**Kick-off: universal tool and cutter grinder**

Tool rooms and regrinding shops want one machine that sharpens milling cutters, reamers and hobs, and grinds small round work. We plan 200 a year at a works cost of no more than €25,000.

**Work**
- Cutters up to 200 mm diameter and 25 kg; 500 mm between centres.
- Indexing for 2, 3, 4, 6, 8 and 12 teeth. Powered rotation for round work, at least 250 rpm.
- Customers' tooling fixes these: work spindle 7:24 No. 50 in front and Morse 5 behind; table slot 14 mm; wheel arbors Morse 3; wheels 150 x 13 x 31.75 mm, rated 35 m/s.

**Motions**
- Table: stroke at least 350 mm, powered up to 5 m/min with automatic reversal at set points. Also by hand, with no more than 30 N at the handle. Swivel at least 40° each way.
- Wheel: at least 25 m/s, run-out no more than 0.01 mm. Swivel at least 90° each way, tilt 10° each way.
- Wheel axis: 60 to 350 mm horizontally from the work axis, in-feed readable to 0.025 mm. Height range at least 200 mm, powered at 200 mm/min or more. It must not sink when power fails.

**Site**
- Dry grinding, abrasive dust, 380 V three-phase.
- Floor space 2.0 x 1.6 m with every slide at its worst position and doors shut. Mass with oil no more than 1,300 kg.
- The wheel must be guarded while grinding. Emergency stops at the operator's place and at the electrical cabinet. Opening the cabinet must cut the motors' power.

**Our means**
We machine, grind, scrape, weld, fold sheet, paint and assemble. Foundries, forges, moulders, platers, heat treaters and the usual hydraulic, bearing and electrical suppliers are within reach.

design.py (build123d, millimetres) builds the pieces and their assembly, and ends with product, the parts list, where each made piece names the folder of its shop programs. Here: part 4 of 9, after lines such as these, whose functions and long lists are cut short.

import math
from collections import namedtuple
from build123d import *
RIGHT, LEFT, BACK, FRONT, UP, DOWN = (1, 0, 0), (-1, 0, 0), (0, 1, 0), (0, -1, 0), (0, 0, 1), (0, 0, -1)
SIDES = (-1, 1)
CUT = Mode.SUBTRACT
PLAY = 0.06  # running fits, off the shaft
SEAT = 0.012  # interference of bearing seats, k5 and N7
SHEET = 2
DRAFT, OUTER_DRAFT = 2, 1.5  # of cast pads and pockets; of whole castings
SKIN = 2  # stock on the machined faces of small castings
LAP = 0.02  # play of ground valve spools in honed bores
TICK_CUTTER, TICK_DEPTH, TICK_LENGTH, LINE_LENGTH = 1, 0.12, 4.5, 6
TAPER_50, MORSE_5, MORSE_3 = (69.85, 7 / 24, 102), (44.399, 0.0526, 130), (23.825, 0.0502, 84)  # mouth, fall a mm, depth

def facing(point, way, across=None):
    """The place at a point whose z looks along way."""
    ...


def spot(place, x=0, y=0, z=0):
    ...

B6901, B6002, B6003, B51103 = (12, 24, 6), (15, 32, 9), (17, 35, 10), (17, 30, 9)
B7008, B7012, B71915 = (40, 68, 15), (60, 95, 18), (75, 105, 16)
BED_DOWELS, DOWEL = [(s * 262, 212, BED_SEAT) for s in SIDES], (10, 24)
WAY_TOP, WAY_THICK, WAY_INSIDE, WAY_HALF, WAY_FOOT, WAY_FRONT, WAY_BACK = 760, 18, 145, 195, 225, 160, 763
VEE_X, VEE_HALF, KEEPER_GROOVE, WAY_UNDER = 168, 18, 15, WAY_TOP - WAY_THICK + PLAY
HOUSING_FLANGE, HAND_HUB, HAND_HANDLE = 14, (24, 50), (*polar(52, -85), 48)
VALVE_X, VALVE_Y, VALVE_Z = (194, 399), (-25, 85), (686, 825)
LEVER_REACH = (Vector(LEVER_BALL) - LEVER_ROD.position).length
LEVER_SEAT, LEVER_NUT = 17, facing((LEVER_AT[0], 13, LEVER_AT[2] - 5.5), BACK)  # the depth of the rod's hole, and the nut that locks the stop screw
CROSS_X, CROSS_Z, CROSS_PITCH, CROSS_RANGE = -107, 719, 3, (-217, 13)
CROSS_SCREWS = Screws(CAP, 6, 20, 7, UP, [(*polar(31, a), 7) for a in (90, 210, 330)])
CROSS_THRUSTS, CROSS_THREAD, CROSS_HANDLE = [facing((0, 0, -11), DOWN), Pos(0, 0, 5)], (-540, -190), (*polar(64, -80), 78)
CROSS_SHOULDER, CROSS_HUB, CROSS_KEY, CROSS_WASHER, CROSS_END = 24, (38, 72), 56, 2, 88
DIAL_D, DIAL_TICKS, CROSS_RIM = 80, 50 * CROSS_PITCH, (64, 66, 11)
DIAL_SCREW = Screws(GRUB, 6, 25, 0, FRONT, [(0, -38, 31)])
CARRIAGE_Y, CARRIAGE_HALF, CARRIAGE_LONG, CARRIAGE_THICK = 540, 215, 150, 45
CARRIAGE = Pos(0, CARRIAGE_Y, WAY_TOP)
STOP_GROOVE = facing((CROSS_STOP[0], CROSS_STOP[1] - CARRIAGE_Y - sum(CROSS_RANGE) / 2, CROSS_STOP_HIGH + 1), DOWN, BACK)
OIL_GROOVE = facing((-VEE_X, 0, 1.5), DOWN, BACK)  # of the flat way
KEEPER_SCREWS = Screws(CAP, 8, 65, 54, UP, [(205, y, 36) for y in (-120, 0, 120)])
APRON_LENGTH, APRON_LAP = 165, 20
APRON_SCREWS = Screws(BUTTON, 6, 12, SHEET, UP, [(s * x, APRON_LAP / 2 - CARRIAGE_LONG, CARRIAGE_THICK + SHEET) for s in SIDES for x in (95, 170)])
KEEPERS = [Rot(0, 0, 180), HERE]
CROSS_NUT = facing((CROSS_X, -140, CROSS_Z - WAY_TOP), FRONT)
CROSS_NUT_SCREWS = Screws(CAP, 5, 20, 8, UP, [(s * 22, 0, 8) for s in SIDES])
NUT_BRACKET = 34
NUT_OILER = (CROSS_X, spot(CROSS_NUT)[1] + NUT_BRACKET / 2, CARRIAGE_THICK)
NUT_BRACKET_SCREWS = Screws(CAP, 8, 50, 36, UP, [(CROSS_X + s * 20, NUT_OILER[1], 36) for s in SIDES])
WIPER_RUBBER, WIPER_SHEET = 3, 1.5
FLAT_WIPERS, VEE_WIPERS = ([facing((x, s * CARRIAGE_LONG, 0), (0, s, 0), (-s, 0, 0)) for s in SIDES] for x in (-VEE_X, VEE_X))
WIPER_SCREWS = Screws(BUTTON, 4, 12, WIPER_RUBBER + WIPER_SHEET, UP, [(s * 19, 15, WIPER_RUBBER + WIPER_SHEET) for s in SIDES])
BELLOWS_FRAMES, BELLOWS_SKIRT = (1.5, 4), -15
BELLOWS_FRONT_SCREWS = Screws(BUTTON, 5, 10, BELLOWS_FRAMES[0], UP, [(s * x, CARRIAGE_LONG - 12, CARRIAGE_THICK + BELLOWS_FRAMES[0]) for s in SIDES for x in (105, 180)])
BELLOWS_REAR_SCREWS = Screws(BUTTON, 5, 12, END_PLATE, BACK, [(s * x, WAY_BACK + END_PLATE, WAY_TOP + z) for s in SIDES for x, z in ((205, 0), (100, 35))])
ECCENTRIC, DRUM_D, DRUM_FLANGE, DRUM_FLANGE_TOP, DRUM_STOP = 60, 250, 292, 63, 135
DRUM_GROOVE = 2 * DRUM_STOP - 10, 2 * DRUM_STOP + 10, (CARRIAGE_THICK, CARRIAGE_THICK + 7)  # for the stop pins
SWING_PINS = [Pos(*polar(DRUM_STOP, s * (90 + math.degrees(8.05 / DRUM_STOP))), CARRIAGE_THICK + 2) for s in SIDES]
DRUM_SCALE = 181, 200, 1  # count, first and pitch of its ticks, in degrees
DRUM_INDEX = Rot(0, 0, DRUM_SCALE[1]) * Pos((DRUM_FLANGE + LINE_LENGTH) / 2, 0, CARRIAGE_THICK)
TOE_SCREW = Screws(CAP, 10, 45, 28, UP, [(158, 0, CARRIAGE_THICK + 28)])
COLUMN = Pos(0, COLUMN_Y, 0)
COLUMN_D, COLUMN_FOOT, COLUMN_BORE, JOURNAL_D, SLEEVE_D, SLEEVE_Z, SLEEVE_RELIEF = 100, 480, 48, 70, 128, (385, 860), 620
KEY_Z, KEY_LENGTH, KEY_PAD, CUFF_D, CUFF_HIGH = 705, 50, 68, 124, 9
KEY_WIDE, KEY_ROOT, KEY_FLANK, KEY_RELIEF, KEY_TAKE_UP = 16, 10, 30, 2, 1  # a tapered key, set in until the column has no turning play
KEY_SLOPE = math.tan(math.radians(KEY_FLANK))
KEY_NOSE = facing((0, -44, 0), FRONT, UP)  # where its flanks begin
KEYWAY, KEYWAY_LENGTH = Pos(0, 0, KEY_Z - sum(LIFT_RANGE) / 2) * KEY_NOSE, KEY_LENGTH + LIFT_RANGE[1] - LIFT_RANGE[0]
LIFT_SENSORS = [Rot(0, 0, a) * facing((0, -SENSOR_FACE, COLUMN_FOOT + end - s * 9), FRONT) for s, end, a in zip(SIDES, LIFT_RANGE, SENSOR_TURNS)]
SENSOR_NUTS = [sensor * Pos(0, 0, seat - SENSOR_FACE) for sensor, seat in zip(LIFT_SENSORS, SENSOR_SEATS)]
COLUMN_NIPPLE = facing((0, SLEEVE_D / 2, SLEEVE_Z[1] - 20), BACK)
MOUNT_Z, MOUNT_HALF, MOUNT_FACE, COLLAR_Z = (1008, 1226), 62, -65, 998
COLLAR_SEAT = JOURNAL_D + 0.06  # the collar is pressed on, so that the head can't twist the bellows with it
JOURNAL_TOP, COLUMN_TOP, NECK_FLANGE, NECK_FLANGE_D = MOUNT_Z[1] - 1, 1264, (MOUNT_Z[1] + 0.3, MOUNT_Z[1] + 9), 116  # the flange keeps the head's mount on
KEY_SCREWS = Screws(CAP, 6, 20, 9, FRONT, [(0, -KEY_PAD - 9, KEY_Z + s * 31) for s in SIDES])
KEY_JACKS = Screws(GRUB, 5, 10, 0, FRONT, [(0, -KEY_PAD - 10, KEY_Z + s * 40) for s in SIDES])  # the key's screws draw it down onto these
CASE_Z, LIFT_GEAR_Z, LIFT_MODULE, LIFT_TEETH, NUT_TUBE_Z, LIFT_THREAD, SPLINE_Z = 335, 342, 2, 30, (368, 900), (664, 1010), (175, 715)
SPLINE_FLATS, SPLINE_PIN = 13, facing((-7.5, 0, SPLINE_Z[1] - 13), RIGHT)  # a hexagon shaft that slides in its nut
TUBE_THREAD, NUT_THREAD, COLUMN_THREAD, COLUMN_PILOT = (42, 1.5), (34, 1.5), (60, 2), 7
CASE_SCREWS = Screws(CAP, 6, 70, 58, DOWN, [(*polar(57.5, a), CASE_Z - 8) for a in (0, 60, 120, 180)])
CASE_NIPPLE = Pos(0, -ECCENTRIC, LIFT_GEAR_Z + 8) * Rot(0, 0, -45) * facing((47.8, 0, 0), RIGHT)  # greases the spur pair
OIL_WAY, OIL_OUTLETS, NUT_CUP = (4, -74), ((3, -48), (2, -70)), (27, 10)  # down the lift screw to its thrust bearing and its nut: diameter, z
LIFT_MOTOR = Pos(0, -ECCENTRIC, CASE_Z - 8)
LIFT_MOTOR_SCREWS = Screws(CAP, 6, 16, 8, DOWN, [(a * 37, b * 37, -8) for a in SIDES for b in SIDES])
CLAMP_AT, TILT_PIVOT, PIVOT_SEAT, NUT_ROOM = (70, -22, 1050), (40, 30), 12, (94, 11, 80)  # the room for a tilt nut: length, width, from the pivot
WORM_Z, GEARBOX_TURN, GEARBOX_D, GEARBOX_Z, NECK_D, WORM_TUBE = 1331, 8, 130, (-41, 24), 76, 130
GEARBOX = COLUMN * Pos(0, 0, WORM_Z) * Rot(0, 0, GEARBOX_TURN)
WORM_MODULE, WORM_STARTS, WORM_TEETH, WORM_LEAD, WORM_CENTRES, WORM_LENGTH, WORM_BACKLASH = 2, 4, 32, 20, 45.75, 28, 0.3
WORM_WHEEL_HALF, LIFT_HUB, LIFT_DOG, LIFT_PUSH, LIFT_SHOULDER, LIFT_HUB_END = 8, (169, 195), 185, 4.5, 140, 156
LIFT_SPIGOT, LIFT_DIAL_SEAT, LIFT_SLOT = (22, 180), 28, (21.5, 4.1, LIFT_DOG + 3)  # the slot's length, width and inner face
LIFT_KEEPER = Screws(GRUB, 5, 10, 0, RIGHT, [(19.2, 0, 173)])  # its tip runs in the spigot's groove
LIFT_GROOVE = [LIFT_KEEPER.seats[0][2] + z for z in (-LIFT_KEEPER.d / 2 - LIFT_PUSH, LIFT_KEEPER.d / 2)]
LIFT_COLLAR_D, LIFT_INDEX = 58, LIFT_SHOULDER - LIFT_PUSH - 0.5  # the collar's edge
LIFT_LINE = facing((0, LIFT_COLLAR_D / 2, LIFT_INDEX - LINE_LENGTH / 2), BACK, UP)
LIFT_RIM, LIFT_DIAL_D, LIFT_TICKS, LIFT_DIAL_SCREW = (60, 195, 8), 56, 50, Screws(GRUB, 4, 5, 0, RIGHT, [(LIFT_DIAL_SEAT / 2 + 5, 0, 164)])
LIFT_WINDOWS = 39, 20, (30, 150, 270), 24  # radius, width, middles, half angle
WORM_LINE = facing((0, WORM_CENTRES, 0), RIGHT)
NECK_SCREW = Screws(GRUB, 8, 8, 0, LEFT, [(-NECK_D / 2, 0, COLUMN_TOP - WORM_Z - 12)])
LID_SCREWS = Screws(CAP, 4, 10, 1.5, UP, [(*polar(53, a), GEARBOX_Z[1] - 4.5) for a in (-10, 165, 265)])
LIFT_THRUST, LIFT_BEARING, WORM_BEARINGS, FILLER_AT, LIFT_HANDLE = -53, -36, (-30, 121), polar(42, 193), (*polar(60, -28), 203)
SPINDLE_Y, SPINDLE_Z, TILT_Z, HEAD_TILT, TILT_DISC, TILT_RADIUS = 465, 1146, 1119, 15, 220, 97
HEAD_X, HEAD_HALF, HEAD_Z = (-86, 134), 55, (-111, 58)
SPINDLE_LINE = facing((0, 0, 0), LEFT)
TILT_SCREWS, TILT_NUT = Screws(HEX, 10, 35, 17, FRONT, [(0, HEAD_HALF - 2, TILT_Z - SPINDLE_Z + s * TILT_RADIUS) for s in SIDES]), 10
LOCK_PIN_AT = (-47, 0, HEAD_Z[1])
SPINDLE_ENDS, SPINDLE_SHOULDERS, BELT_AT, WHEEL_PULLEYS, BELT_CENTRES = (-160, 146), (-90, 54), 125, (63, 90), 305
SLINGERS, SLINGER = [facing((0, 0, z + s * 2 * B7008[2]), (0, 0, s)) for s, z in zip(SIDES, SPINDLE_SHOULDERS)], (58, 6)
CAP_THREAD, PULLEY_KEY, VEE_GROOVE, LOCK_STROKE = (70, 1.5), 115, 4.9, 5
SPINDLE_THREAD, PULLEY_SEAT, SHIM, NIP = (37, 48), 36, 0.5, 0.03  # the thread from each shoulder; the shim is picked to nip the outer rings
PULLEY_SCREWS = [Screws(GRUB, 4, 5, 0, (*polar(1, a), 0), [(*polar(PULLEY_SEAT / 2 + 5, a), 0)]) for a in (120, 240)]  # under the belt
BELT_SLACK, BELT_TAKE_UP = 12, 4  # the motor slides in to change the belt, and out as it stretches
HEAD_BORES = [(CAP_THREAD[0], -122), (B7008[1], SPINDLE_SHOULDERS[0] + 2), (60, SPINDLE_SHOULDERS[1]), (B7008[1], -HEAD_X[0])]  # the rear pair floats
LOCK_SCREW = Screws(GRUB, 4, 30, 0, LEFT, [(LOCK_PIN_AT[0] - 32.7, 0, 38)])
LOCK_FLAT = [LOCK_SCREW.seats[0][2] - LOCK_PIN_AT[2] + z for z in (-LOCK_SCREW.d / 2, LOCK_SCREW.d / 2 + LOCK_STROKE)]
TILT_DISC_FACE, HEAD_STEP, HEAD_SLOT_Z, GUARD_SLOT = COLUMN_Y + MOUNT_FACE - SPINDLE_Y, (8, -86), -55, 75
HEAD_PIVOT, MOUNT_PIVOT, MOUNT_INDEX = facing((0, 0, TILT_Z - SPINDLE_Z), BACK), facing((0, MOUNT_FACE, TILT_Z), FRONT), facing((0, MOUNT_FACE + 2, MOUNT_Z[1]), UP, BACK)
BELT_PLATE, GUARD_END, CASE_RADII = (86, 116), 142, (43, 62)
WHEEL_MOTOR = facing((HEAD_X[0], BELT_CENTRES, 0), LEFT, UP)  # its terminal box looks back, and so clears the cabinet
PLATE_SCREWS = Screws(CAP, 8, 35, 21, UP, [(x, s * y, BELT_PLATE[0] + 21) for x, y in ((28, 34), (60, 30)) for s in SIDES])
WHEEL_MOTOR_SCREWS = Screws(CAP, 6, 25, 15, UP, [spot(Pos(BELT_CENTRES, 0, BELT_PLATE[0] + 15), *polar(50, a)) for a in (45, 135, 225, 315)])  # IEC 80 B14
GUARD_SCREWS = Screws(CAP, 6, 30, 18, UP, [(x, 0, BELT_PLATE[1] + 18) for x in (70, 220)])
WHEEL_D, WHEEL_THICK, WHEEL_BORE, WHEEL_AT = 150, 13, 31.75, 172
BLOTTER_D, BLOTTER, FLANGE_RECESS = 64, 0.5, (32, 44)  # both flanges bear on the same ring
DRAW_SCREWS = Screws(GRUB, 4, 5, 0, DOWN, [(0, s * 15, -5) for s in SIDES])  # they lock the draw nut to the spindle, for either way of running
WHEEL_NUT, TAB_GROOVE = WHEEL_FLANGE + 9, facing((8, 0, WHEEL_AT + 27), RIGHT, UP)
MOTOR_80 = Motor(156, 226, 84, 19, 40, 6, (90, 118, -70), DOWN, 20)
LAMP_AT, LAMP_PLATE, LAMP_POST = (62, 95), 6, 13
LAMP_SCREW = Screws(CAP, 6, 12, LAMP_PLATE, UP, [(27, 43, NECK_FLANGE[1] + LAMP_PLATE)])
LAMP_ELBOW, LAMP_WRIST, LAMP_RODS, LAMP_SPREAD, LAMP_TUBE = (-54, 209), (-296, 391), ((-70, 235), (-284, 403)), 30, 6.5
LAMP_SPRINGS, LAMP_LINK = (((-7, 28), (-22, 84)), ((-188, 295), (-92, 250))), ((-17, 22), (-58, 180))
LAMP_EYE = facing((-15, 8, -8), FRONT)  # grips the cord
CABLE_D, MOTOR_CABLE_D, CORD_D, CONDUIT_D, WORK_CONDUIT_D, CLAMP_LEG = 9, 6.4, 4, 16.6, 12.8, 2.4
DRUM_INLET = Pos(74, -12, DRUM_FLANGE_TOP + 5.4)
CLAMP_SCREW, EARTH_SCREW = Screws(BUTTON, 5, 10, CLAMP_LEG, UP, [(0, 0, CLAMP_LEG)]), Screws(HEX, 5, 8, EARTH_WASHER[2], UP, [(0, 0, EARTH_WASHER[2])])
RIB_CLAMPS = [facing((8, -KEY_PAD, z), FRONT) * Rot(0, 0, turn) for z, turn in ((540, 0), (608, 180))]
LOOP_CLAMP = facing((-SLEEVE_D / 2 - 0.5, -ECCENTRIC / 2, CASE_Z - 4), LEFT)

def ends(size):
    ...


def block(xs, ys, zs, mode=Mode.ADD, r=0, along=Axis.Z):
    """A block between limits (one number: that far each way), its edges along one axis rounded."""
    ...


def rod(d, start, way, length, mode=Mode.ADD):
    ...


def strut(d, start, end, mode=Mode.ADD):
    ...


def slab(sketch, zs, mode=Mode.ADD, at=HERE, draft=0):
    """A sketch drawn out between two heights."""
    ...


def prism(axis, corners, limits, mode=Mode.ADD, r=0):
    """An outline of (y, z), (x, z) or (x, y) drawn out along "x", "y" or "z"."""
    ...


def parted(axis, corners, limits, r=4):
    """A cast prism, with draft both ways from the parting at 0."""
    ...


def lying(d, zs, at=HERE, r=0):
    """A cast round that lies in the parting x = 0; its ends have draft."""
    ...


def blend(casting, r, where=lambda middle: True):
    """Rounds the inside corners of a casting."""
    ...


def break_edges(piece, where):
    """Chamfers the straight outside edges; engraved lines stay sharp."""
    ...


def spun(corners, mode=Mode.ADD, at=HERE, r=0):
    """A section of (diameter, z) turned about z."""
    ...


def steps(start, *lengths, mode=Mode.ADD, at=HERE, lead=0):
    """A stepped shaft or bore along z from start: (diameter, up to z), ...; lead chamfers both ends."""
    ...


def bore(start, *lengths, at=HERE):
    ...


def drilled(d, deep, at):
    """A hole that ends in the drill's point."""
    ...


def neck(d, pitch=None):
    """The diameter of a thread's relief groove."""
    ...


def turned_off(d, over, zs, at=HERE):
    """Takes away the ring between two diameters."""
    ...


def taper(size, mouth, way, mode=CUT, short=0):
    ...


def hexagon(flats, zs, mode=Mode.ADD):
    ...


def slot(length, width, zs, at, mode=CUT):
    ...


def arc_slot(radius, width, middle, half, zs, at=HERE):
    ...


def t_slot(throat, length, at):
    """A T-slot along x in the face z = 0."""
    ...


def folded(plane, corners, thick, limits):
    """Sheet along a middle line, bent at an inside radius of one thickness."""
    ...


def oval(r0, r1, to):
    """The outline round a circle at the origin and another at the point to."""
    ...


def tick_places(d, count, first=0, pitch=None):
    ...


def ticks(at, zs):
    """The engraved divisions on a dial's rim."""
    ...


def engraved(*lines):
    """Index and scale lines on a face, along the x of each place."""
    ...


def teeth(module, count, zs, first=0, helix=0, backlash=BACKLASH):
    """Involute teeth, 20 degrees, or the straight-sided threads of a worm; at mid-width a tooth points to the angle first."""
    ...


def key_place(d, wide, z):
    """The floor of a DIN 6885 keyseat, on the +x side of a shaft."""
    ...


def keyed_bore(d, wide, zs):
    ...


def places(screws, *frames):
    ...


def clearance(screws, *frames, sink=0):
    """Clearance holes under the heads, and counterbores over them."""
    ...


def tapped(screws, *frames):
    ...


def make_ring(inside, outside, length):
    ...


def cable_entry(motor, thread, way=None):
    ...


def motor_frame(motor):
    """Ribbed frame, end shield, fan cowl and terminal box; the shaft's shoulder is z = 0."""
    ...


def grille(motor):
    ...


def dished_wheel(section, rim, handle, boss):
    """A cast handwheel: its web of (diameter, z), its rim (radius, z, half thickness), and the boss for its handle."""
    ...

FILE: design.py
def make_lever_rod():
    with BuildPart() as bar:
        steps(0, (7 - 0.05, LEVER_SEAT - 1), (7, LEVER_REACH - 12), (6, LEVER_REACH), lead=0.6)
    return bar.part


# ---------------------------------------------------------------- Cross slide

def make_carriage():
    low = -WAY_THICK
    with BuildPart() as carriage:
        block(CARRIAGE_HALF, CARRIAGE_LONG, (low, CARRIAGE_THICK))
        block(WAY_HALF + 1, CARRIAGE_LONG, (low, 0), CUT)
        prism("y", [(VEE_X - VEE_HALF, 0), (VEE_X + VEE_HALF, 0), (VEE_X, VEE_HALF)], CARRIAGE_LONG, CUT)
        block((VEE_X - 3, VEE_X + 3), CARRIAGE_LONG, (0, VEE_HALF + 1), CUT)  # the vee's root carries its oil
        slot(2 * CARRIAGE_LONG - 20, 6, (0, WAY_THICK), OIL_GROOVE)
        bore(0, (DRUM_D, CARRIAGE_THICK))
        slot(CROSS_RANGE[1] - CROSS_RANGE[0] + DOWEL[0], 11, (0, WAY_THICK), STOP_GROOVE)
        rod(8 - 0.02, (0, -DRUM_STOP, CARRIAGE_THICK), DOWN, 14, CUT)
        bore(-CARRIAGE_THICK, (5, -10), (6, 0), at=Pos(*NUT_OILER))
        engraved(DRUM_INDEX)
        clearance(KEEPER_SCREWS, *KEEPERS, sink=10)
        clearance(NUT_BRACKET_SCREWS, sink=10)
        tapped(TOE_SCREW, *KEEPERS)
        tapped(APRON_SCREWS)
        tapped(BELLOWS_FRONT_SCREWS)
        tapped(WIPER_SCREWS, *FLAT_WIPERS, *VEE_WIPERS)
    return carriage.part


def make_nut_bracket():
    with BuildPart() as bracket:
        block(30, (-22, WAY_TOP - CROSS_Z), (-NUT_BRACKET, 0), r=2)
        bore(-NUT_BRACKET, (32, 0))
        rod(5, (0, 0, -NUT_BRACKET / 2), BACK, WAY_TOP - CROSS_Z, CUT)  # oil
        tapped(CROSS_NUT_SCREWS)
        tapped(NUT_BRACKET_SCREWS, CROSS_NUT.inverse())
    return bracket.part


def wiper_blank(vee, gap, zs):
    """For the flat way or the vee; gap: how far its edge stands off the way."""
    with BuildPart() as wiper:
        block(27, (gap, 25), zs, r=1)
        if vee:
            foot, crest = VEE_HALF + gap * math.sqrt(2), VEE_HALF - 3 + gap
            prism("z", [(-foot - 1, -1), (foot + 1, -1), (foot - crest, crest), (crest - foot, crest)], zs, CUT)
        clearance(WIPER_SCREWS)
    return wiper.part


def make_wiper(vee):
    return wiper_blank(vee, -0.3, (0, WIPER_RUBBER))


def make_wiper_plate(vee):
    return wiper_blank(vee, 1.5, (WIPER_RUBBER, WIPER_RUBBER + WIPER_SHEET))


def make_keeper():
    with BuildPart() as keeper:
        block((183, CARRIAGE_HALF), CARRIAGE_LONG, (-WAY_THICK - 12, -WAY_THICK))
        tapped(KEEPER_SCREWS)
    return keeper.part


def make_way_apron():
    x, top = VALVE_X[0] - 2 - SHEET / 2, CARRIAGE_THICK + SHEET / 2  # it passes beside the valve block
    with BuildPart() as apron:
        folded(Plane.XZ, [(-x, 2), (-x, top), (x, top), (x, 2)], SHEET, (CARRIAGE_LONG + 8, CARRIAGE_LONG + APRON_LENGTH))
        block(WAY_HALF - 10, (-CARRIAGE_LONG - 8, APRON_LAP - CARRIAGE_LONG), (CARRIAGE_THICK, CARRIAGE_THICK + SHEET))
        bore(0, (DRUM_FLANGE + 4, DRUM_FLANGE_TOP))
        clearance(APRON_SCREWS)
    return apron.part


def pleats(crest, deep, length, count):
    return [(crest - deep * (k % 2), length * k / count / 2) for k in range(2 * count + 1)]


def make_way_bellows():
    length = WAY_BACK - CARRIAGE_Y - CARRIAGE_LONG - sum(BELLOWS_FRAMES)
    with BuildPart() as bellows:
        for inset, mode in ((0, Mode.ADD), (4, CUT)):
            side, top = (pleats(crest - inset, 14, length, 12) for crest in (CARRIAGE_HALF, CARRIAGE_THICK))
            with BuildPart(mode=mode):
                prism("z", side + [(-x, y) for x, y in reversed(side)], (BELLOWS_SKIRT, CARRIAGE_THICK + 1))
                prism("x", [(0, BELLOWS_SKIRT), *[(y, z) for z, y in top], (length, BELLOWS_SKIRT)], CARRIAGE_HALF + 1, Mode.INTERSECT)
    return bellows.part


def bellows_frame(ys):
    block(CARRIAGE_HALF, ys, (BELLOWS_SKIRT, CARRIAGE_THICK))
    block(CARRIAGE_HALF - 18, ys, (BELLOWS_SKIRT, CARRIAGE_THICK - 18), CUT)


def make_bellows_front_frame():
    back = CARRIAGE_LONG + BELLOWS_FRAMES[0]
    with BuildPart() as frame:
        bellows_frame((CARRIAGE_LONG, back))
        for s in SIDES:
            block((s * 95, s * 190), (CARRIAGE_LONG - 20, back), (CARRIAGE_THICK, CARRIAGE_THICK + BELLOWS_FRAMES[0]))
        clearance(BELLOWS_FRONT_SCREWS)
    return frame.part


def make_bellows_rear_frame():
    with BuildPart() as frame:
        bellows_frame((-BELLOWS_FRAMES[1], 0))
        tapped(BELLOWS_REAR_SCREWS, Pos(0, -WAY_BACK, -WAY_TOP))
    return frame.part


def make_column_bellows():
    inside, outside = (pleats(d, -22, COLLAR_Z - SLEEVE_Z[1], 11) for d in (CUFF_D - 2, CUFF_D + 6))
    with BuildPart() as bellows:
        spun(inside + outside[::-1])
    return bellows.part


def make_cross_housing():
    with BuildPart() as housing:
        steps(-20, (42 - 0.04, 0), (DIAL_D, HOUSING_FLANGE), lead=1)
        bore(-20, (B51103[1] + 0.5, -11), (17, 5), (B51103[1] + 0.5, HOUSING_FLANGE))
        ticks(tick_places(DIAL_D, 1, 90), (HOUSING_FLANGE - TICK_LENGTH, HOUSING_FLANGE))  # index line
        clearance(CROSS_SCREWS, sink=8)
    return housing.part


def make_cross_screw():  # Tr22x3
    with BuildPart() as screw:
        steps(CROSS_THREAD[0], (22, CROSS_THREAD[1]), (neck(22, CROSS_PITCH), CROSS_THREAD[1] + 6), (22, -28), (28, -20), (17 - PLAY, HOUSING_FLANGE - 1), (17, CROSS_SHOULDER),
              (14 - 0.02, CROSS_HUB[1] - 2), (neck(12), CROSS_HUB[1] + 1), (12, CROSS_END), lead=1.2)
        slot(20, 5, (0, 5), key_place(14, 5, CROSS_KEY))
    return screw.part


def make_cross_nut():
    with BuildPart() as nut:
        steps(-40, (32 - 0.04, 1), lead=1)
        block(29, 17, (0, 8), r=6)
        bore(-40, (22, 8))
        rod(4, (0, 0, -NUT_BRACKET / 2), BACK, 16, CUT)  # oil
        clearance(CROSS_NUT_SCREWS)
    return nut.part


def make_cross_dial():
    """150 divisions of 0.02; it is zeroed on the handwheel's hub."""
    back = HOUSING_FLANGE + 0.5
    with BuildPart() as dial:
        steps(back, (DIAL_D, CROSS_HUB[0] - 0.2), lead=0.3)
        bore(back, (34, CROSS_SHOULDER), (26, CROSS_HUB[0]))
        ticks(tick_places(DIAL_D, DIAL_TICKS), (back, back + TICK_LENGTH))
        tapped(DIAL_SCREW)
    return dial.part


def cross_handwheel_casting():
    back, front = CROSS_HUB[0] - SKIN, CROSS_HUB[1] + SKIN
    spigot = [(0, CROSS_SHOULDER - SKIN), (31, CROSS_SHOULDER - SKIN), (33, back)]  # bears the dial
    return dished_wheel(spigot + [(73, back), (128, 58), (128, 69), (107, 69), (104, 60), (88, 53), (76, 53), (74, front), (0, front)], CROSS_RIM, CROSS_HANDLE, 17)


def make_cross_handwheel():
    with BuildPart() as wheel:
        add(cross_handwheel_casting())
        bore(-14, (8, 0), (20, SKIN), at=Pos(*CROSS_HANDLE))
        bore(CROSS_HUB[1], (80, CROSS_HUB[1] + SKIN))
        spun([(0, 0), (0, CROSS_SHOULDER), (26 - 0.04, CROSS_SHOULDER), (26 - 0.04, CROSS_HUB[0]), (90, CROSS_HUB[0]), (90, 0)], CUT)
        keyed_bore(14, 5, (CROSS_SHOULDER, CROSS_HUB[1]))
    return wheel.part


def make_cross_wheel_washer():
    return make_ring(12.5, 74, CROSS_WASHER)


def make_cross_wheel_nut():
    with BuildPart() as nut:
        spun([(0, 0), (48, 0), (48, 7), (28, 11), (24, 20), (12, 24), (0, 25)], r=1.5)
        bore(0, (12, 18))
    return nut.part


# ---------------------------------------------------------------- Column and lift

def column_drum_casting():
    (foot, top), column = SLEEVE_Z, CARRIAGE.inverse() * COLUMN
    with BuildPart() as drum:
        lying(DRUM_D + 8, (1, CARRIAGE_THICK))
        lying(DRUM_FLANGE + 10, (CARRIAGE_THICK - 7, DRUM_FLANGE_TOP + 7))
        lying(SLEEVE_D, (foot - 5, top + 5), column)
        with Locations(column):
            parted("x", [(-50, foot + 2), (-KEY_PAD - 3, foot + 2), (-KEY_PAD - 3, WAY_TOP + 10), (-50, WAY_TOP + 10)], 16)  # rib for the key and the sensors
        bore(foot - 5, (COLUMN_D - 8, top + 5), at=column)
        blend(drum, 4)
    return drum.part

def make_column_drum():
    """Turns in the carriage and carries the column off its axis."""
    (foot, top), column = SLEEVE_Z, CARRIAGE.inverse() * COLUMN
    with BuildPart() as drum:
        add(column_drum_casting())
        for d, zs in ((DRUM_D - PLAY, (-6, CARRIAGE_THICK)), (DRUM_FLANGE, (0, 80)), (DRUM_D + 10, (DRUM_FLANGE_TOP, 80))):
            turned_off(d, 320, zs)
        turned_off(CUFF_D, 140, (top - CUFF_HIGH, top + 5), column)
        with Locations(column):
            bore(foot - 5, (160, foot), (COLUMN_D + 2, SLEEVE_RELIEF), (COLUMN_D, top), (140, top + 5))
            block(20, (-80, -KEY_PAD), (foot, KEY_Z + 48), CUT)
            slot(KEY_LENGTH, KEY_WIDE, (40, 70), facing((0, 0, KEY_Z), FRONT, UP))
            for sensor in LIFT_SENSORS:
                bore(-4, (12, 20), at=sensor)
            bore(0, (25, 5), at=SENSOR_NUTS[1])
            bore(-15, (6, 0), at=COLUMN_NIPPLE)
        turned_off(*DRUM_GROOVE)
        ticks(tick_places(DRUM_FLANGE, *DRUM_SCALE), (DRUM_FLANGE_TOP - TICK_LENGTH, DRUM_FLANGE_TOP))
        with Locations(*SWING_PINS):
            bore(-1, (8 - 0.02, DRUM_FLANGE_TOP))
        tapped(KEY_SCREWS, column)
        tapped(CASE_SCREWS, column)
        tapped(CLAMP_SCREW, *[column * clamp for clamp in RIB_CLAMPS])
        bore(-DRUM_INLET.position.Z, (15, -16), (MOTOR_80.thread, 0), at=DRUM_INLET)  # the wheel motor's wires go down here
    return drum.part


def make_inductive_switch():
    with BuildPart() as sensor:
        steps(0, (12, 36), (10, 42), lead=0.5)
    return sensor.part


def make_grease_nipple():
    with BuildPart() as nipple:
        spun([(0, -5), (6, -5), (6, 3), (4.5, 4), (4.5, 5.5), (6.5, 7), (4.5, 10), (0, 10)])
        hexagon(7, (0, 3))
    return nipple.part


def make_bellows_clip():
    with BuildPart() as clip:
        add(make_ring(CUFF_D + 6, CUFF_D + 7.4, CUFF_HIGH - 1))
        rod(7, (-10, CUFF_D / 2 + 6.8, 4), RIGHT, 20)
    return clip.part


def make_toe_clamp():
    with BuildPart() as clamp:
        prism("y", [(134, DRUM_FLANGE_TOP), (168, DRUM_FLANGE_TOP), (168, CARRIAGE_THICK), (180, CARRIAGE_THICK), (180, DRUM_FLANGE_TOP + 10), (134, DRUM_FLANGE_TOP + 10)], 20)
        clearance(TOE_SCREW)
    return clamp.part


def key_flanks(length, play, high, at, mode):
    """The taper of the key or its keyway; length: at the key's full width."""
    with BuildPart() as flanks:
        with BuildSketch():
            SlotOverall(length - KEY_WIDE + KEY_ROOT - play, KEY_ROOT - play)
        extrude(amount=high, taper=-KEY_FLANK)
    add(at * flanks.part, mode=mode)


def make_column():
    with BuildPart() as column:
        steps(COLUMN_FOOT, (COLUMN_D - 0.04, COLLAR_Z), (COLLAR_SEAT, MOUNT_Z[0] - 1), (JOURNAL_D - 0.04, JOURNAL_TOP), (neck(*COLUMN_THREAD), JOURNAL_TOP + 3),
              (COLUMN_THREAD[0], COLUMN_TOP - COLUMN_PILOT), (neck(*COLUMN_THREAD), COLUMN_TOP), lead=1)
        bore(COLUMN_FOOT, (COLUMN_BORE, COLUMN_TOP))
        slot(KEYWAY_LENGTH - KEY_WIDE + KEY_ROOT, KEY_ROOT, (-KEY_RELIEF, 0), KEYWAY)
        key_flanks(KEYWAY_LENGTH, 0, 7, KEYWAY, CUT)  # its ends stop the lift
    return column.part


def make_column_collar():  # the head swivels on it
    with BuildPart() as collar:
        steps(COLLAR_Z, (CUFF_D, MOUNT_Z[0]), lead=0.5)
        bore(COLLAR_Z, (JOURNAL_D, MOUNT_Z[0]))
    return collar.part


def make_column_key():
    shoulder, flange = (KEY_WIDE - KEY_ROOT) / 2 / KEY_SLOPE, -KEY_PAD - KEY_TAKE_UP
    with BuildPart() as key:
        key_flanks(KEY_LENGTH, LAP, shoulder, KEY_NOSE, Mode.ADD)
        slot(KEY_LENGTH - LAP, KEY_WIDE - LAP, (shoulder, KEY_NOSE.position.Y - flange), KEY_NOSE, Mode.ADD)
        block(14, (-KEY_PAD - KEY_SCREWS.grip, flange), 46, r=3, along=Axis.Y)
        clearance(KEY_SCREWS, Pos(0, 0, -KEY_Z))
        tapped(KEY_JACKS, Pos(0, 0, -KEY_Z))
    return key.part


def lift_case_casting():
    with BuildPart() as case:
        slab(oval(SLEEVE_D / 2 + 0.5, 48, (0, -ECCENTRIC)), (-SKIN, SLEEVE_Z[0] - CASE_Z + SKIN), draft=OUTER_DRAFT)
        slab(oval(42, 38, (0, -ECCENTRIC)), (-SKIN, NUT_TUBE_Z[0] - CASE_Z), CUT, draft=DRAFT)
        fillet(case.edges().filter_by_position(Axis.Z, NUT_TUBE_Z[0] - CASE_Z - 0.1, NUT_TUBE_Z[0] - CASE_Z + 0.1), 4)
    return case.part


def make_lift_case():
    with BuildPart() as case:
        add(lift_case_casting())
        bore(-SKIN, (250, 0), (TUBE_THREAD[0], SLEEVE_Z[0] - CASE_Z), (250, 60))
        bore(-13, (6, 0), at=Pos(0, 0, -CASE_Z) * CASE_NIPPLE)
        clearance(CASE_SCREWS, Pos(0, 0, -CASE_Z))
    return case.part


def make_lift_motor_plate():
    with BuildPart() as plate:
        slot(SLEEVE_D + 1 + ECCENTRIC, SLEEVE_D + 1, (-8, 0), Pos(0, -ECCENTRIC / 2) * Rot(0, 0, 90), Mode.ADD)
        rod(36.2, (0, -ECCENTRIC, 0), DOWN, 8, CUT)
        bore(-8, (17, 0))
        clearance(CASE_SCREWS, Pos(0, 0, -CASE_Z))
        tapped(LIFT_MOTOR_SCREWS, Pos(0, 0, -CASE_Z) * LIFT_MOTOR)
        tapped(CLAMP_SCREW, Pos(0, 0, -CASE_Z) * LOOP_CLAMP)
    return plate.part


def make_lift_motor():
    with BuildPart() as motor:
        block(45, 45, (-8, 0), r=8)
        steps(-195, (90, -70), (84, -4), (36 - 0.04, 4), lead=2)
        bore(-40.1, (15, 4))
        clearance(LIFT_MOTOR_SCREWS)
    return motor.part


def make_lift_motor_shaft():
    with BuildPart() as shaft:
        steps(-40, (15 - PLAY, 15), (12, 32), lead=0.5)
        slot(12, 4, (0, 4), key_place(12, 4, 23), Mode.ADD)
    return shaft.part


def make_lift_gear(hole, first):
    with BuildPart() as gear:
        teeth(LIFT_MODULE, LIFT_TEETH, (0, 16), first)
        keyed_bore(hole - 0.02, 4, (0, 16))
    return gear.part


def make_lift_motor_gear():
    return make_lift_gear(12, 90)


def make_spline_gear():
    return make_lift_gear(24, 270 + 180 / LIFT_TEETH)


def make_spline_nut():
    with BuildPart() as nut:
        steps(-6.9, (24, 16), (30, 25.9), (24 - PLAY, 56), lead=0.5)
        slot(12, 4, (0, 4), key_place(24, 4, 8))
        hexagon(SPLINE_FLATS + 0.1, (-7, 56), CUT)
    return nut.part


def make_spline_bush():
    with BuildPart() as bush:
        steps(0, (34.04, 30), lead=1)
        bore(0, (24, 30))
    return bush.part


def make_spline_shaft():
    with BuildPart() as shaft:
        hexagon(SPLINE_FLATS, (SPLINE_Z[0], LIFT_THREAD[0]))
        steps(LIFT_THREAD[0] - 1, (10 - 0.02, SPLINE_Z[1] - 1), lead=0.5)
        bore(0, (4, 15), at=SPLINE_PIN)
    return shaft.part


def make_nut_tube():
    length, shoulder = NUT_TUBE_Z[1] - NUT_TUBE_Z[0], SLEEVE_Z[0] - NUT_TUBE_Z[0]
    with BuildPart() as tube:
        steps(0, (TUBE_THREAD[0], shoulder - 3), (neck(*TUBE_THREAD), shoulder), (46, length), lead=1)
        bore(0, (34, 30), (30, length - 40), (NUT_THREAD[0], length))
    return tube.part


def make_lift_nut():  # Tr20x4
    with BuildPart() as nut:
        steps(-36, (NUT_THREAD[0], -3), (neck(*NUT_THREAD), 0), (44, 14), lead=1)
        bore(-36, (20, NUT_CUP[1]), (NUT_CUP[0], 14))
        for s in SIDES:
            rod(5, (s * 17, 0, 14), DOWN, 6, CUT)  # for a pin spanner
    return nut.part


def make_lift_screw():  # Tr20x4
    foot, end = (z - WORM_Z for z in LIFT_THREAD)
    with BuildPart() as screw:
        steps(foot, (20, end), (15, end + 7), (20, LIFT_THRUST - 10), (30, LIFT_THRUST), (17 + SEAT, WORM_WHEEL_HALF - 2), (neck(15, 1), WORM_WHEEL_HALF), (15, 17), lead=1)
        bore(foot, (10, SPLINE_Z[1] - WORM_Z))
        bore(-5, (4, 20), at=GEARBOX.inverse() * COLUMN * SPLINE_PIN)
        slot(20, 5, (0, 5), key_place(17, 5, -WORM_WHEEL_HALF))
        drilled(OIL_WAY[0], 17 - OIL_WAY[1], Pos(0, 0, 17))  # under the lid's oil cup
        for d, z in OIL_OUTLETS:
            rod(d, (0, -11, z), BACK, 22, CUT)
    return screw.part


def make_worm_wheel():
    with BuildPart() as wheel:
        teeth(WORM_MODULE, WORM_TEETH, WORM_WHEEL_HALF, 90 + 180 / WORM_TEETH, WORM_LEAD, WORM_BACKLASH)
        steps(LIFT_BEARING + B6003[2], (21, -24), (32, -WORM_WHEEL_HALF))  # the keyway runs out through the collar that bears on the inner ring
        keyed_bore(17.02, 5, (-30, WORM_WHEEL_HALF))
    return wheel.part


def worm_spindle():
    """Both journals are h6 push fits: the tail bearing sits in a blind seat, and the worm is wound into it by hand."""
    with BuildPart() as shaft:
        steps(WORM_BEARINGS[0], (B6901[0], WORM_BEARINGS[0] + B6901[2]), (14.5, -WORM_LENGTH / 2), (18, WORM_BEARINGS[1]), (15, WORM_TUBE + 1), (14, LIFT_DOG + 5), lead=0.8)
    return shaft.part


def make_worm_shaft():
    with BuildPart() as shaft:
        teeth(WORM_MODULE, WORM_STARTS, WORM_LENGTH / 2, 180, 90 - WORM_LEAD, WORM_BACKLASH)
        add(worm_spindle())
        rod(4, (0, -8, LIFT_DOG), BACK, 16, CUT)
    return shaft.part


def gear_housing_casting():
    (foot, flange), (low, top) = (z - WORM_Z for z in NECK_FLANGE), GEARBOX_Z
    with BuildPart() as housing:
        lying(GEARBOX_D, (low, top + 4), r=5)
        lying(NECK_D, (foot, low + 5))
        lying(121, (foot - 4, flange + 4))
        spun([(0, -42), (46, -42), (48.5, 0), (43.4, WORM_TUBE + 3), (0, WORM_TUBE + 3)], at=WORM_LINE, r=2)
        spun([(0, foot - 5), (52, foot - 5), (52, COLUMN_TOP - WORM_Z - 3), (20, COLUMN_TOP - WORM_Z - 1), (20, -24), (86, -22), (86, top + 5), (0, top + 5)], CUT)
        blend(housing, 3)
    return housing.part


def gear_housing_bores():
    top = GEARBOX_Z[1]
    return [(COLUMN_THREAD[0], COLUMN_TOP - WORM_Z), (40, LIFT_THRUST), (B51103[1] + 0.5, LIFT_THRUST + B51103[2]), (26, LIFT_BEARING),
            (B6003[1] - SEAT, LIFT_BEARING + B6003[2]), (92, top - 6), (118, top)]


def make_gear_housing():
    (foot, flange), top = (z - WORM_Z for z in NECK_FLANGE), GEARBOX_Z[1]
    with BuildPart() as housing:
        add(gear_housing_casting())
        bore(foot - 5, (130, foot), *gear_housing_bores(), (140, top + 5))
        turned_off(NECK_FLANGE_D, 130, (foot, flange))
        ticks(tick_places(NECK_FLANGE_D, 360), (foot, foot + TICK_LENGTH))  # the head's swivel, in degrees
        turned_off(NECK_D + 8, 130, (flange, flange + 6))
        turned_off(40.03, 60, (WORM_TUBE - 12, WORM_TUBE + 3), WORM_LINE)
        drilled(B6901[1] - SEAT, -WORM_BEARINGS[0], WORM_LINE)
        bore(-20, (30, WORM_BEARINGS[1]), (B6002[1], WORM_TUBE), (50, WORM_TUBE + 3), at=WORM_LINE)
        tapped(NECK_SCREW)
        tapped(LAMP_SCREW, GEARBOX.inverse() * COLUMN)
        tapped(LID_SCREWS)
    return housing.part


def make_gear_lid():
    top = GEARBOX_Z[1]
    with BuildPart() as lid:
        steps(top - 6, (117.8, top))
        for at in ((0, 0), FILLER_AT):
            rod(6, (*at, top), DOWN, 6, CUT)
        clearance(LID_SCREWS, sink=5)
    return lid.part


def make_filler_knob():
    """Its stem is the worm box's dipstick."""
    with BuildPart() as knob:
        spun([(0, -30), (4.5, -30), (4.5, -8.5), (6, -7.5), (6, -2), (neck(6), -2), (neck(6), 0), (9, 0), (9, 10), (14, 13), (15, 21), (21, 24), (21, 27.5), (20, 28), (0, 28)])
    return knob.part


def make_index_collar():
    """The handwheel rides on its spigot, which stands still; the worm's shaft passes through with a gap."""
    with BuildPart() as collar:
        steps(WORM_TUBE - 12, (LIFT_COLLAR_D, LIFT_INDEX), (50, LIFT_SHOULDER), (LIFT_SPIGOT[0] - PLAY, LIFT_SPIGOT[1]), lead=0.3)
        bore(WORM_TUBE - 12, (40, WORM_TUBE), (27, WORM_TUBE + 2), (15, LIFT_SPIGOT[1]))
        turned_off(18, 23, LIFT_GROOVE)
        engraved(LIFT_LINE)
    return collar.part


def make_lift_dial():
    """50 divisions of 0.01; it is zeroed on the handwheel's hub, and covers the spring."""
    back, front = LIFT_SHOULDER, LIFT_HUB[0]
    with BuildPart() as dial:
        spun([(0, back), (LIFT_DIAL_D, back), (LIFT_DIAL_D, back + 10), (38, back + 20), (38, front), (0, front)])
        bore(back, (51, back + LIFT_PUSH + 0.5), (LIFT_DIAL_SEAT, front))
        ticks(tick_places(LIFT_DIAL_D, LIFT_TICKS), (back, back + TICK_LENGTH))
        tapped(LIFT_DIAL_SCREW)
    return dial.part


def lift_handwheel_casting():
    back, front = LIFT_HUB_END - SKIN, LIFT_HUB[1] + SKIN
    return dished_wheel([(0, back), (35, back), (42, 181), (120, 191), (120, 197), (44, 188), (34, front), (0, front)], LIFT_RIM, LIFT_HANDLE, 11)


def make_lift_handwheel():
    """Pushed in, its slot takes the shaft's cross pin. Let go, it springs out and touches nothing that the motor turns."""
    (back, front), (radius, wide, middles, half) = LIFT_HUB, LIFT_WINDOWS
    with BuildPart() as wheel:
        add(lift_handwheel_casting())
        for a in middles:
            arc_slot(radius, wide, a, half, (back, 200))
        bore(-13, (5, 0), (20, SKIN), at=Pos(*LIFT_HANDLE))
        bore(LIFT_SHOULDER, (50, LIFT_HUB_END), (LIFT_SPIGOT[0], LIFT_SLOT[2]), (15, front), (46, front + SKIN))
        turned_off(LIFT_DIAL_SEAT - 0.04, 50, (LIFT_SHOULDER, back))  # bears the dial
        slot(*LIFT_SLOT[:2], (LIFT_SLOT[2], front), Rot(0, 0, 90))
        tapped(LIFT_KEEPER)
    return wheel.part


# ---------------------------------------------------------------- Wheelhead

def head_mount_casting():
    (low, top), (x, y, z) = MOUNT_Z, CLAMP_AT
    with BuildPart() as mount:
        parted("y", [(-MOUNT_HALF, low - 5), (MOUNT_HALF, low - 5), (MOUNT_HALF, top + 5), (-MOUNT_HALF, top + 5)], (MOUNT_FACE - 3, MOUNT_HALF))
        block(MOUNT_HALF + 1, (-100, MOUNT_HALF - 0.5), (low - 10, top + 10), Mode.INTERSECT, r=20)
        parted("y", [(50, z - 20), (x + 14, z - 20), (x + 14, z + 20), (50, z + 20)], (y - 3, -y), r=8)
        spun([(0, low - 6), (64, low - 6), (64, low + 62), (76, low + 72), (76, top - 90), (64, top - 80), (64, top + 6), (0, top + 6)], CUT)  # two bands bear
        blend(mount, 4)
    return mount.part


def make_head_mount():
    (low, top), (length, wide, near) = MOUNT_Z, NUT_ROOM
    with BuildPart() as mount:
        add(head_mount_casting())
        bore(low - 6, (220, low), (JOURNAL_D, top), (220, top + 6))
        block((0, 100), 1, MOUNT_Z, CUT)  # slit
        bore(2 * CLAMP_AT[1] - 10, (12, CLAMP_AT[1]), (13, 0), (25, 50), at=facing(CLAMP_AT, FRONT))
        bore(-20, (TILT_PIVOT[0], 0), (300, 5), at=MOUNT_PIVOT)
        for s in SIDES:
            arc_slot(TILT_RADIUS, 10.2, s * 90, HEAD_TILT, (-9, 0), MOUNT_PIVOT)
            slot(length, wide, (s * near, s * 120), Pos(0, MOUNT_FACE + 8 + wide / 2, TILT_Z))
        engraved(MOUNT_INDEX)
    return mount.part


def make_tilt_pivot():
    with BuildPart() as pivot:
        steps(0, (TILT_PIVOT[0] + 0.06, PIVOT_SEAT - 0.5), (TILT_PIVOT[0] - PLAY, TILT_PIVOT[1]), lead=1.5)
    return pivot.part


def make_clamp_stud():
    """It is screwed home by its socket, with the lever lifted off its teeth."""
    with BuildPart() as stud:
        steps(-42, (12, 0), (20, 3), (14, 22), lead=1)
        hexagon(6, (16, 22), CUT)
    return stud.part


def make_clamp_lever():
    with BuildPart() as lever:
        steps(3, (24, 22), lead=1)
        spun([(0, 0), (10, 0), (10, 106), (13, 116), (12, 151), (6, 168), (0, 168)], at=facing((0, 0, 13), RIGHT))
        bore(3, (14, 22))
    return lever.part


def head_body_core():
    with BuildPart() as core:
        block((-66, 114), (-22, 38), (HEAD_Z[0] - 40, -48))
        fillet(core.edges(), 12)
    return core.part


def tilt_ticks():
    return tick_places(TILT_DISC, 2 * HEAD_TILT + 1, 270 - HEAD_TILT, 1)


def make_head_body():
    (left, right), (low, top), face = HEAD_X, HEAD_Z, TILT_DISC_FACE
    with BuildPart() as body:
        block(HEAD_X, HEAD_HALF, HEAD_Z)
        steps(HEAD_HALF, (TILT_DISC, face), at=HEAD_PIVOT)
        bore(face - PIVOT_SEAT, (TILT_PIVOT[0], face), at=HEAD_PIVOT)
        block((-TILT_DISC, left), TILT_DISC, TILT_DISC, CUT)  # faced for the belt plate
        block(HEAD_X, (-HEAD_HALF, HEAD_STEP[0] - HEAD_HALF), (low, HEAD_STEP[1]), CUT)  # the ground face ends here
        add(head_body_core(), mode=CUT)
        t_slot(12, 400, facing((0, -HEAD_HALF, HEAD_SLOT_Z), FRONT))  # T-slot 12, for the tooth rest
        t_slot(12, 2 * GUARD_SLOT, Pos(0, -HEAD_HALF, top) * Rot(0, 0, 90))  # T-slot 12, for the wheel guard
        bore(-right, *HEAD_BORES, at=SPINDLE_LINE)
        for y in (-32, 42):
            rod(6, (right, y, 47), LEFT, 12, CUT)
        bore(-32, (8, -8), (12, 0), at=Pos(*LOCK_PIN_AT))
        bore(-LOCK_SCREW.length - 1, (LOCK_SCREW.d, -16), (5, 7), at=places(LOCK_SCREW)[0])
        with Locations(HEAD_PIVOT):
            ticks(tilt_ticks(), (face - TICK_LENGTH, face))
        clearance(TILT_SCREWS)
        tapped(PLATE_SCREWS, SPINDLE_LINE)
        break_edges(body, lambda at: at.Y < 1 - HEAD_HALF or at.Z > top - 1 and at.Y < HEAD_HALF - 1)
    return body.part


def make_head_tilt_nut():
    with BuildPart() as nut:
        block(12, 9, (0, TILT_NUT), r=3)
        bore(0, (TILT_SCREWS.d, TILT_NUT))
    return nut.part


def make_spindle_lock():
    """Pressed down into a hole of the spindle to change a wheel."""
    with BuildPart() as lock:
        steps(-33, (8 - PLAY, LOCK_STROKE), (16, 10), (22, 16), (5, 28), lead=0.8)
        block((-5, -2.5), 5, LOCK_FLAT, CUT)  # for the screw that keeps it in
    return lock.part


def make_wheel_spindle():
    (tail, nose), (right, left), (near, far), d, relief = SPINDLE_ENDS, SPINDLE_SHOULDERS, SPINDLE_THREAD, B7008[0], neck(B7008[0], 1.5)
    with BuildPart() as spindle:
        steps(tail, (36, right - far), (d, right - near), (relief, right - 34), (d + SEAT, right), (48, left), (d + SEAT, left + 34), (relief, left + near), (d, left + far),
              (PULLEY_SEAT - 0.02, nose), lead=1)
        bore(tail, (14, nose))
        taper(MORSE_3, nose, -1)  # Morse 3, both ends
        taper(MORSE_3, tail, 1)
        slot(20, 5, (0, 5), key_place(PULLEY_SEAT, 5, PULLEY_KEY))
        for s in SIDES:
            drilled(8.2, 5, facing((0, s * 24, -LOCK_PIN_AT[0]), (0, s, 0)))  # for the lock
    return spindle.part


def make_slinger():
    """Runs with a gap of 0.3 and a groove of grease."""
    d, length = SLINGER
    with BuildPart() as slinger:
        steps(0, (d - 9, 1), (d, 2.5), (d - 3, 4.5), (d, length))
        bore(0, (B7008[0] + 0.03, length))
    return slinger.part


def make_bearing_cover():
    """Clamps the front bearings over their shim, and centres the belt plate."""
    return make_ring(SLINGER[0] + 0.6, B7008[1] - 0.04, SLINGER[1] - SHIM)


def make_spindle_cap():
    with BuildPart() as cap:
        steps(-11, (CAP_THREAD[0], -3), (neck(*CAP_THREAD), 0), (74, 38), lead=1.5)
        bore(-11, (SLINGER[0] + 0.6, 34))
    return cap.part


def make_drawbolt():
    with BuildPart() as bolt:
        steps(SPINDLE_ENDS[0] - 6, (12, 88), lead=1)
    return bolt.part


def make_draw_nut():
    with BuildPart() as nut:
        steps(-6, (40, 0), (23, 8), lead=1)
        bore(-6, (12, 8))
        for s in SIDES:
            block((s * 18, s * 21), 20, (-6, 0), CUT)
        with Locations(*DRAW_SCREWS.seats):
            bore(-1, (DRAW_SCREWS.d, DRAW_SCREWS.length))
    return nut.part


def make_wheel_arbor():
    nose, shoulder = SPINDLE_ENDS[1], WHEEL_AT + WHEEL_THICK - 1
    with BuildPart() as arbor:
        taper(MORSE_3, nose, -1, Mode.ADD, short=3)  # Morse 3 shank
        steps(nose, (MORSE_3[0], WHEEL_AT - 12), (54, WHEEL_AT), (WHEEL_BORE - 0.03, shoulder), (20, WHEEL_AT + 31))  # wheel bore 31.75
        chamfer(arbor.edges().sort_by(Axis.Z)[-1], 1)
        turned_off(*FLANGE_RECESS, (WHEEL_AT - 0.5, WHEEL_AT))
        bore(60, (12, 94))
        slot(16, 4, (0, 3), TAB_GROOVE)
    return arbor.part


def make_wheel_flange():
    with BuildPart() as flange:
        steps(0, (54, 8), lead=0.5)
        bore(0, (FLANGE_RECESS[1], 1), (20.2, 8))
    return flange.part


def make_tab_washer():
    """Locks the wheel's nut for running in reverse."""
    with BuildPart() as washer:
        add(make_ring(20.1, 33, 1))
        block((8.3, 11), 1.9, (0, 1))
        block((14.5, 15.5), 2, (0, 5))
    return washer.part


def make_grinding_wheel():
    with BuildPart() as wheel:
        steps(0, (WHEEL_D, WHEEL_THICK), lead=1)
        steps(-BLOTTER, (BLOTTER_D, WHEEL_THICK + BLOTTER))
        bore(-BLOTTER, (WHEEL_BORE + 0.1, WHEEL_THICK + BLOTTER))
    return wheel.part


def vee_pulley(pitch, zs):
    """One SPZ groove, at z = 0."""
    with BuildPart() as pulley:
        spun([(0, zs[0]), (pitch + 4, zs[0]), (pitch + 4, -VEE_GROOVE), (pitch - 18, -1.325), (pitch - 18, 1.325), (pitch + 4, VEE_GROOVE), (pitch + 4, zs[1]), (0, zs[1])])
    return pulley.part


def make_spindle_pulley():
    hub = SPINDLE_SHOULDERS[1] + SPINDLE_THREAD[1] - BELT_AT
    with BuildPart() as pulley:
        add(vee_pulley(WHEEL_PULLEYS[0], ends(8)))
        steps(hub, (50, -8))
        keyed_bore(PULLEY_SEAT, 5, (hub, 8))  # a slip fit, which leaves the Morse socket round
        for screws in PULLEY_SCREWS:
            tapped(screws)
    return pulley.part


def make_motor_pulley():
    with BuildPart() as pulley:
        add(vee_pulley(WHEEL_PULLEYS[1], ends(8)))
        steps(BELT_PLATE[0] - BELT_AT, (32, 0))
        keyed_bore(MOTOR_80.shaft - 0.02, MOTOR_80.key, (BELT_PLATE[0] - BELT_AT, 8))
    return pulley.part


def make_wheel_belt():
    r0, r1 = (d / 2 for d in WHEEL_PULLEYS)
    with BuildPart() as belt:
        with BuildSketch(Plane((-r0, 0, 0), x_dir=LEFT, z_dir=BACK)):
            Polygon((2, -VEE_GROOVE), (2, VEE_GROOVE), (-6, 2.3), (-6, -2.3), align=None)
        sweep(path=oval(r0, r1, (BELT_CENTRES, 0)).wire())
    return belt.part


def make_belt_plate():
    """Carries the motor past the column; the motor slides in its slots to tension the belt."""
    (inner, outer), slide, middle = BELT_PLATE, BELT_SLACK + BELT_TAKE_UP, (BELT_TAKE_UP - BELT_SLACK) / 2
    with BuildPart() as plate:
        slab(oval(*CASE_RADII, (BELT_CENTRES, 0)), BELT_PLATE)
        bore(inner, (B7008[1], inner + 4), (SLINGER[0] + 2, outer))
        for wide, top in ((80, inner + 3.5), (36, outer)):  # IEC 80 B14
            slot(wide + slide, wide, (inner, top), Pos(BELT_CENTRES + middle, 0, 0))
        for x, y, seat in WHEEL_MOTOR_SCREWS.seats:
            for wide, low in ((7, inner), (11, seat)):
                slot(wide + slide, wide, (low, outer), Pos(x + middle, y, 0))
        clearance(PLATE_SCREWS, sink=10)
        tapped(GUARD_SCREWS)
    return plate.part


def belt_guard_casting():
    rim, wall = BELT_PLATE[1] - 3, 5
    with BuildPart() as guard:
        slab(oval(*CASE_RADII, (BELT_CENTRES, 0)), (rim, GUARD_END), draft=OUTER_DRAFT)
        fillet(guard.edges().group_by(Axis.Z)[-1], 7)
        slab(oval(*[r - wall for r in CASE_RADII], (BELT_CENTRES, 0)), (rim, GUARD_END - wall), CUT, draft=OUTER_DRAFT)
        for x, y, _ in GUARD_SCREWS.seats:
            spun([(0, rim), (17, rim), (20, GUARD_END - 1), (0, GUARD_END - 1)], at=Pos(x, y, 0))
        fillet(guard.edges().filter_by_position(Axis.Z, GUARD_END - wall - 0.1, GUARD_END - wall + 0.1).filter_by(Plane.XY), 3)
    return guard.part


def make_belt_guard():
    with BuildPart() as guard:
        add(belt_guard_casting())
        bore(0, (900, BELT_PLATE[1]), (38, GUARD_END))
        clearance(GUARD_SCREWS, sink=10)
    return guard.part


def make_wheel_motor():
    with BuildPart() as motor:
        add(motor_frame(MOTOR_80))
        steps(-20, (120, 0), (80 - 0.02, 3))
        bore(-60.1, (MOTOR_80.shaft + 4, -1), (40, 3))
        tapped(WHEEL_MOTOR_SCREWS, WHEEL_MOTOR.inverse() * SPINDLE_LINE)
        cable_entry(MOTOR_80, 12, RIGHT)  # spare terminals, for the lamp's cord
        grille(MOTOR_80)
    return motor.part


# ---------------------------------------------------------------- Lamp

def flat(point, y=0, down=0):
    return point[0], y, point[1] - down


def make_lamp_bracket():
    seat = LAMP_SCREW.seats[0]
    with BuildPart() as bracket:
        slab(oval(8, 16, (LAMP_AT[0] - seat[0], LAMP_AT[1] - seat[1])), (0, LAMP_PLATE), at=Pos(*seat[:2], 0))
        rod(10, (*LAMP_AT, 0), UP, LAMP_PLATE, CUT)
        clearance(LAMP_SCREW, Pos(0, 0, -NECK_FLANGE[1]))
    return bracket.part


def make_lamp_foot():
    with BuildPart() as foot:
        steps(-LAMP_POST - LAMP_PLATE, (10, -LAMP_POST), (24, 9), lead=1)
        block((spot(LAMP_EYE)[0], 0), (5, 11), (-12, -4))
        steps(-3, (CORD_D + 4, 3), at=LAMP_EYE)
        bore(-3, (CORD_D, 3), at=LAMP_EYE)
        block(12, 5.1, (-10, 10), CUT)
        rod(6, (0, -13, 0), BACK, 26, CUT)
    return foot.part


def balance_spring(d, start, end):
    """Close wound."""
    way = Vector(end) - start
    coils = pleats(d, 2, way.length, round(way.length / 3))
    spun([(0, 0), *coils, (0, way.length)], at=Plane(start, z_dir=way).location)


def make_lamp_lower_arm():
    with BuildPart() as arm:
        strut(8, (0, 0, 0), flat(LAMP_ELBOW))
        for end in ((0, 0), LAMP_ELBOW):
            rod(16, flat(end, -5), BACK, 10)
            rod(6 - PLAY, flat(end, -11), BACK, 22)
        balance_spring(13, *map(flat, LAMP_SPRINGS[0]))
        strut(13, (-28, 0, 110), (-32, 0, 126))
        strut(4.5, *map(flat, LAMP_LINK))
        for x, z in LAMP_LINK:
            rod(6, (x - 4, 0, z), RIGHT, 15)
    return arm.part


def make_lamp_elbow():
    (x, z), (top_x, top_z) = LAMP_ELBOW, LAMP_RODS[0]
    with BuildPart() as elbow:
        prism("y", [(x + 11, z - 10), (x + 2, top_z + 10), (top_x - 10, top_z + 10), (top_x - 10, z - 10)], 9, r=5)
        block((x - 12, x + 20), 5.1, (z - 20, z + 11), CUT)
        rod(6, flat(LAMP_ELBOW, -10), BACK, 20, CUT)
        lamp_tubes(LAMP_TUBE, CUT)
    return elbow.part
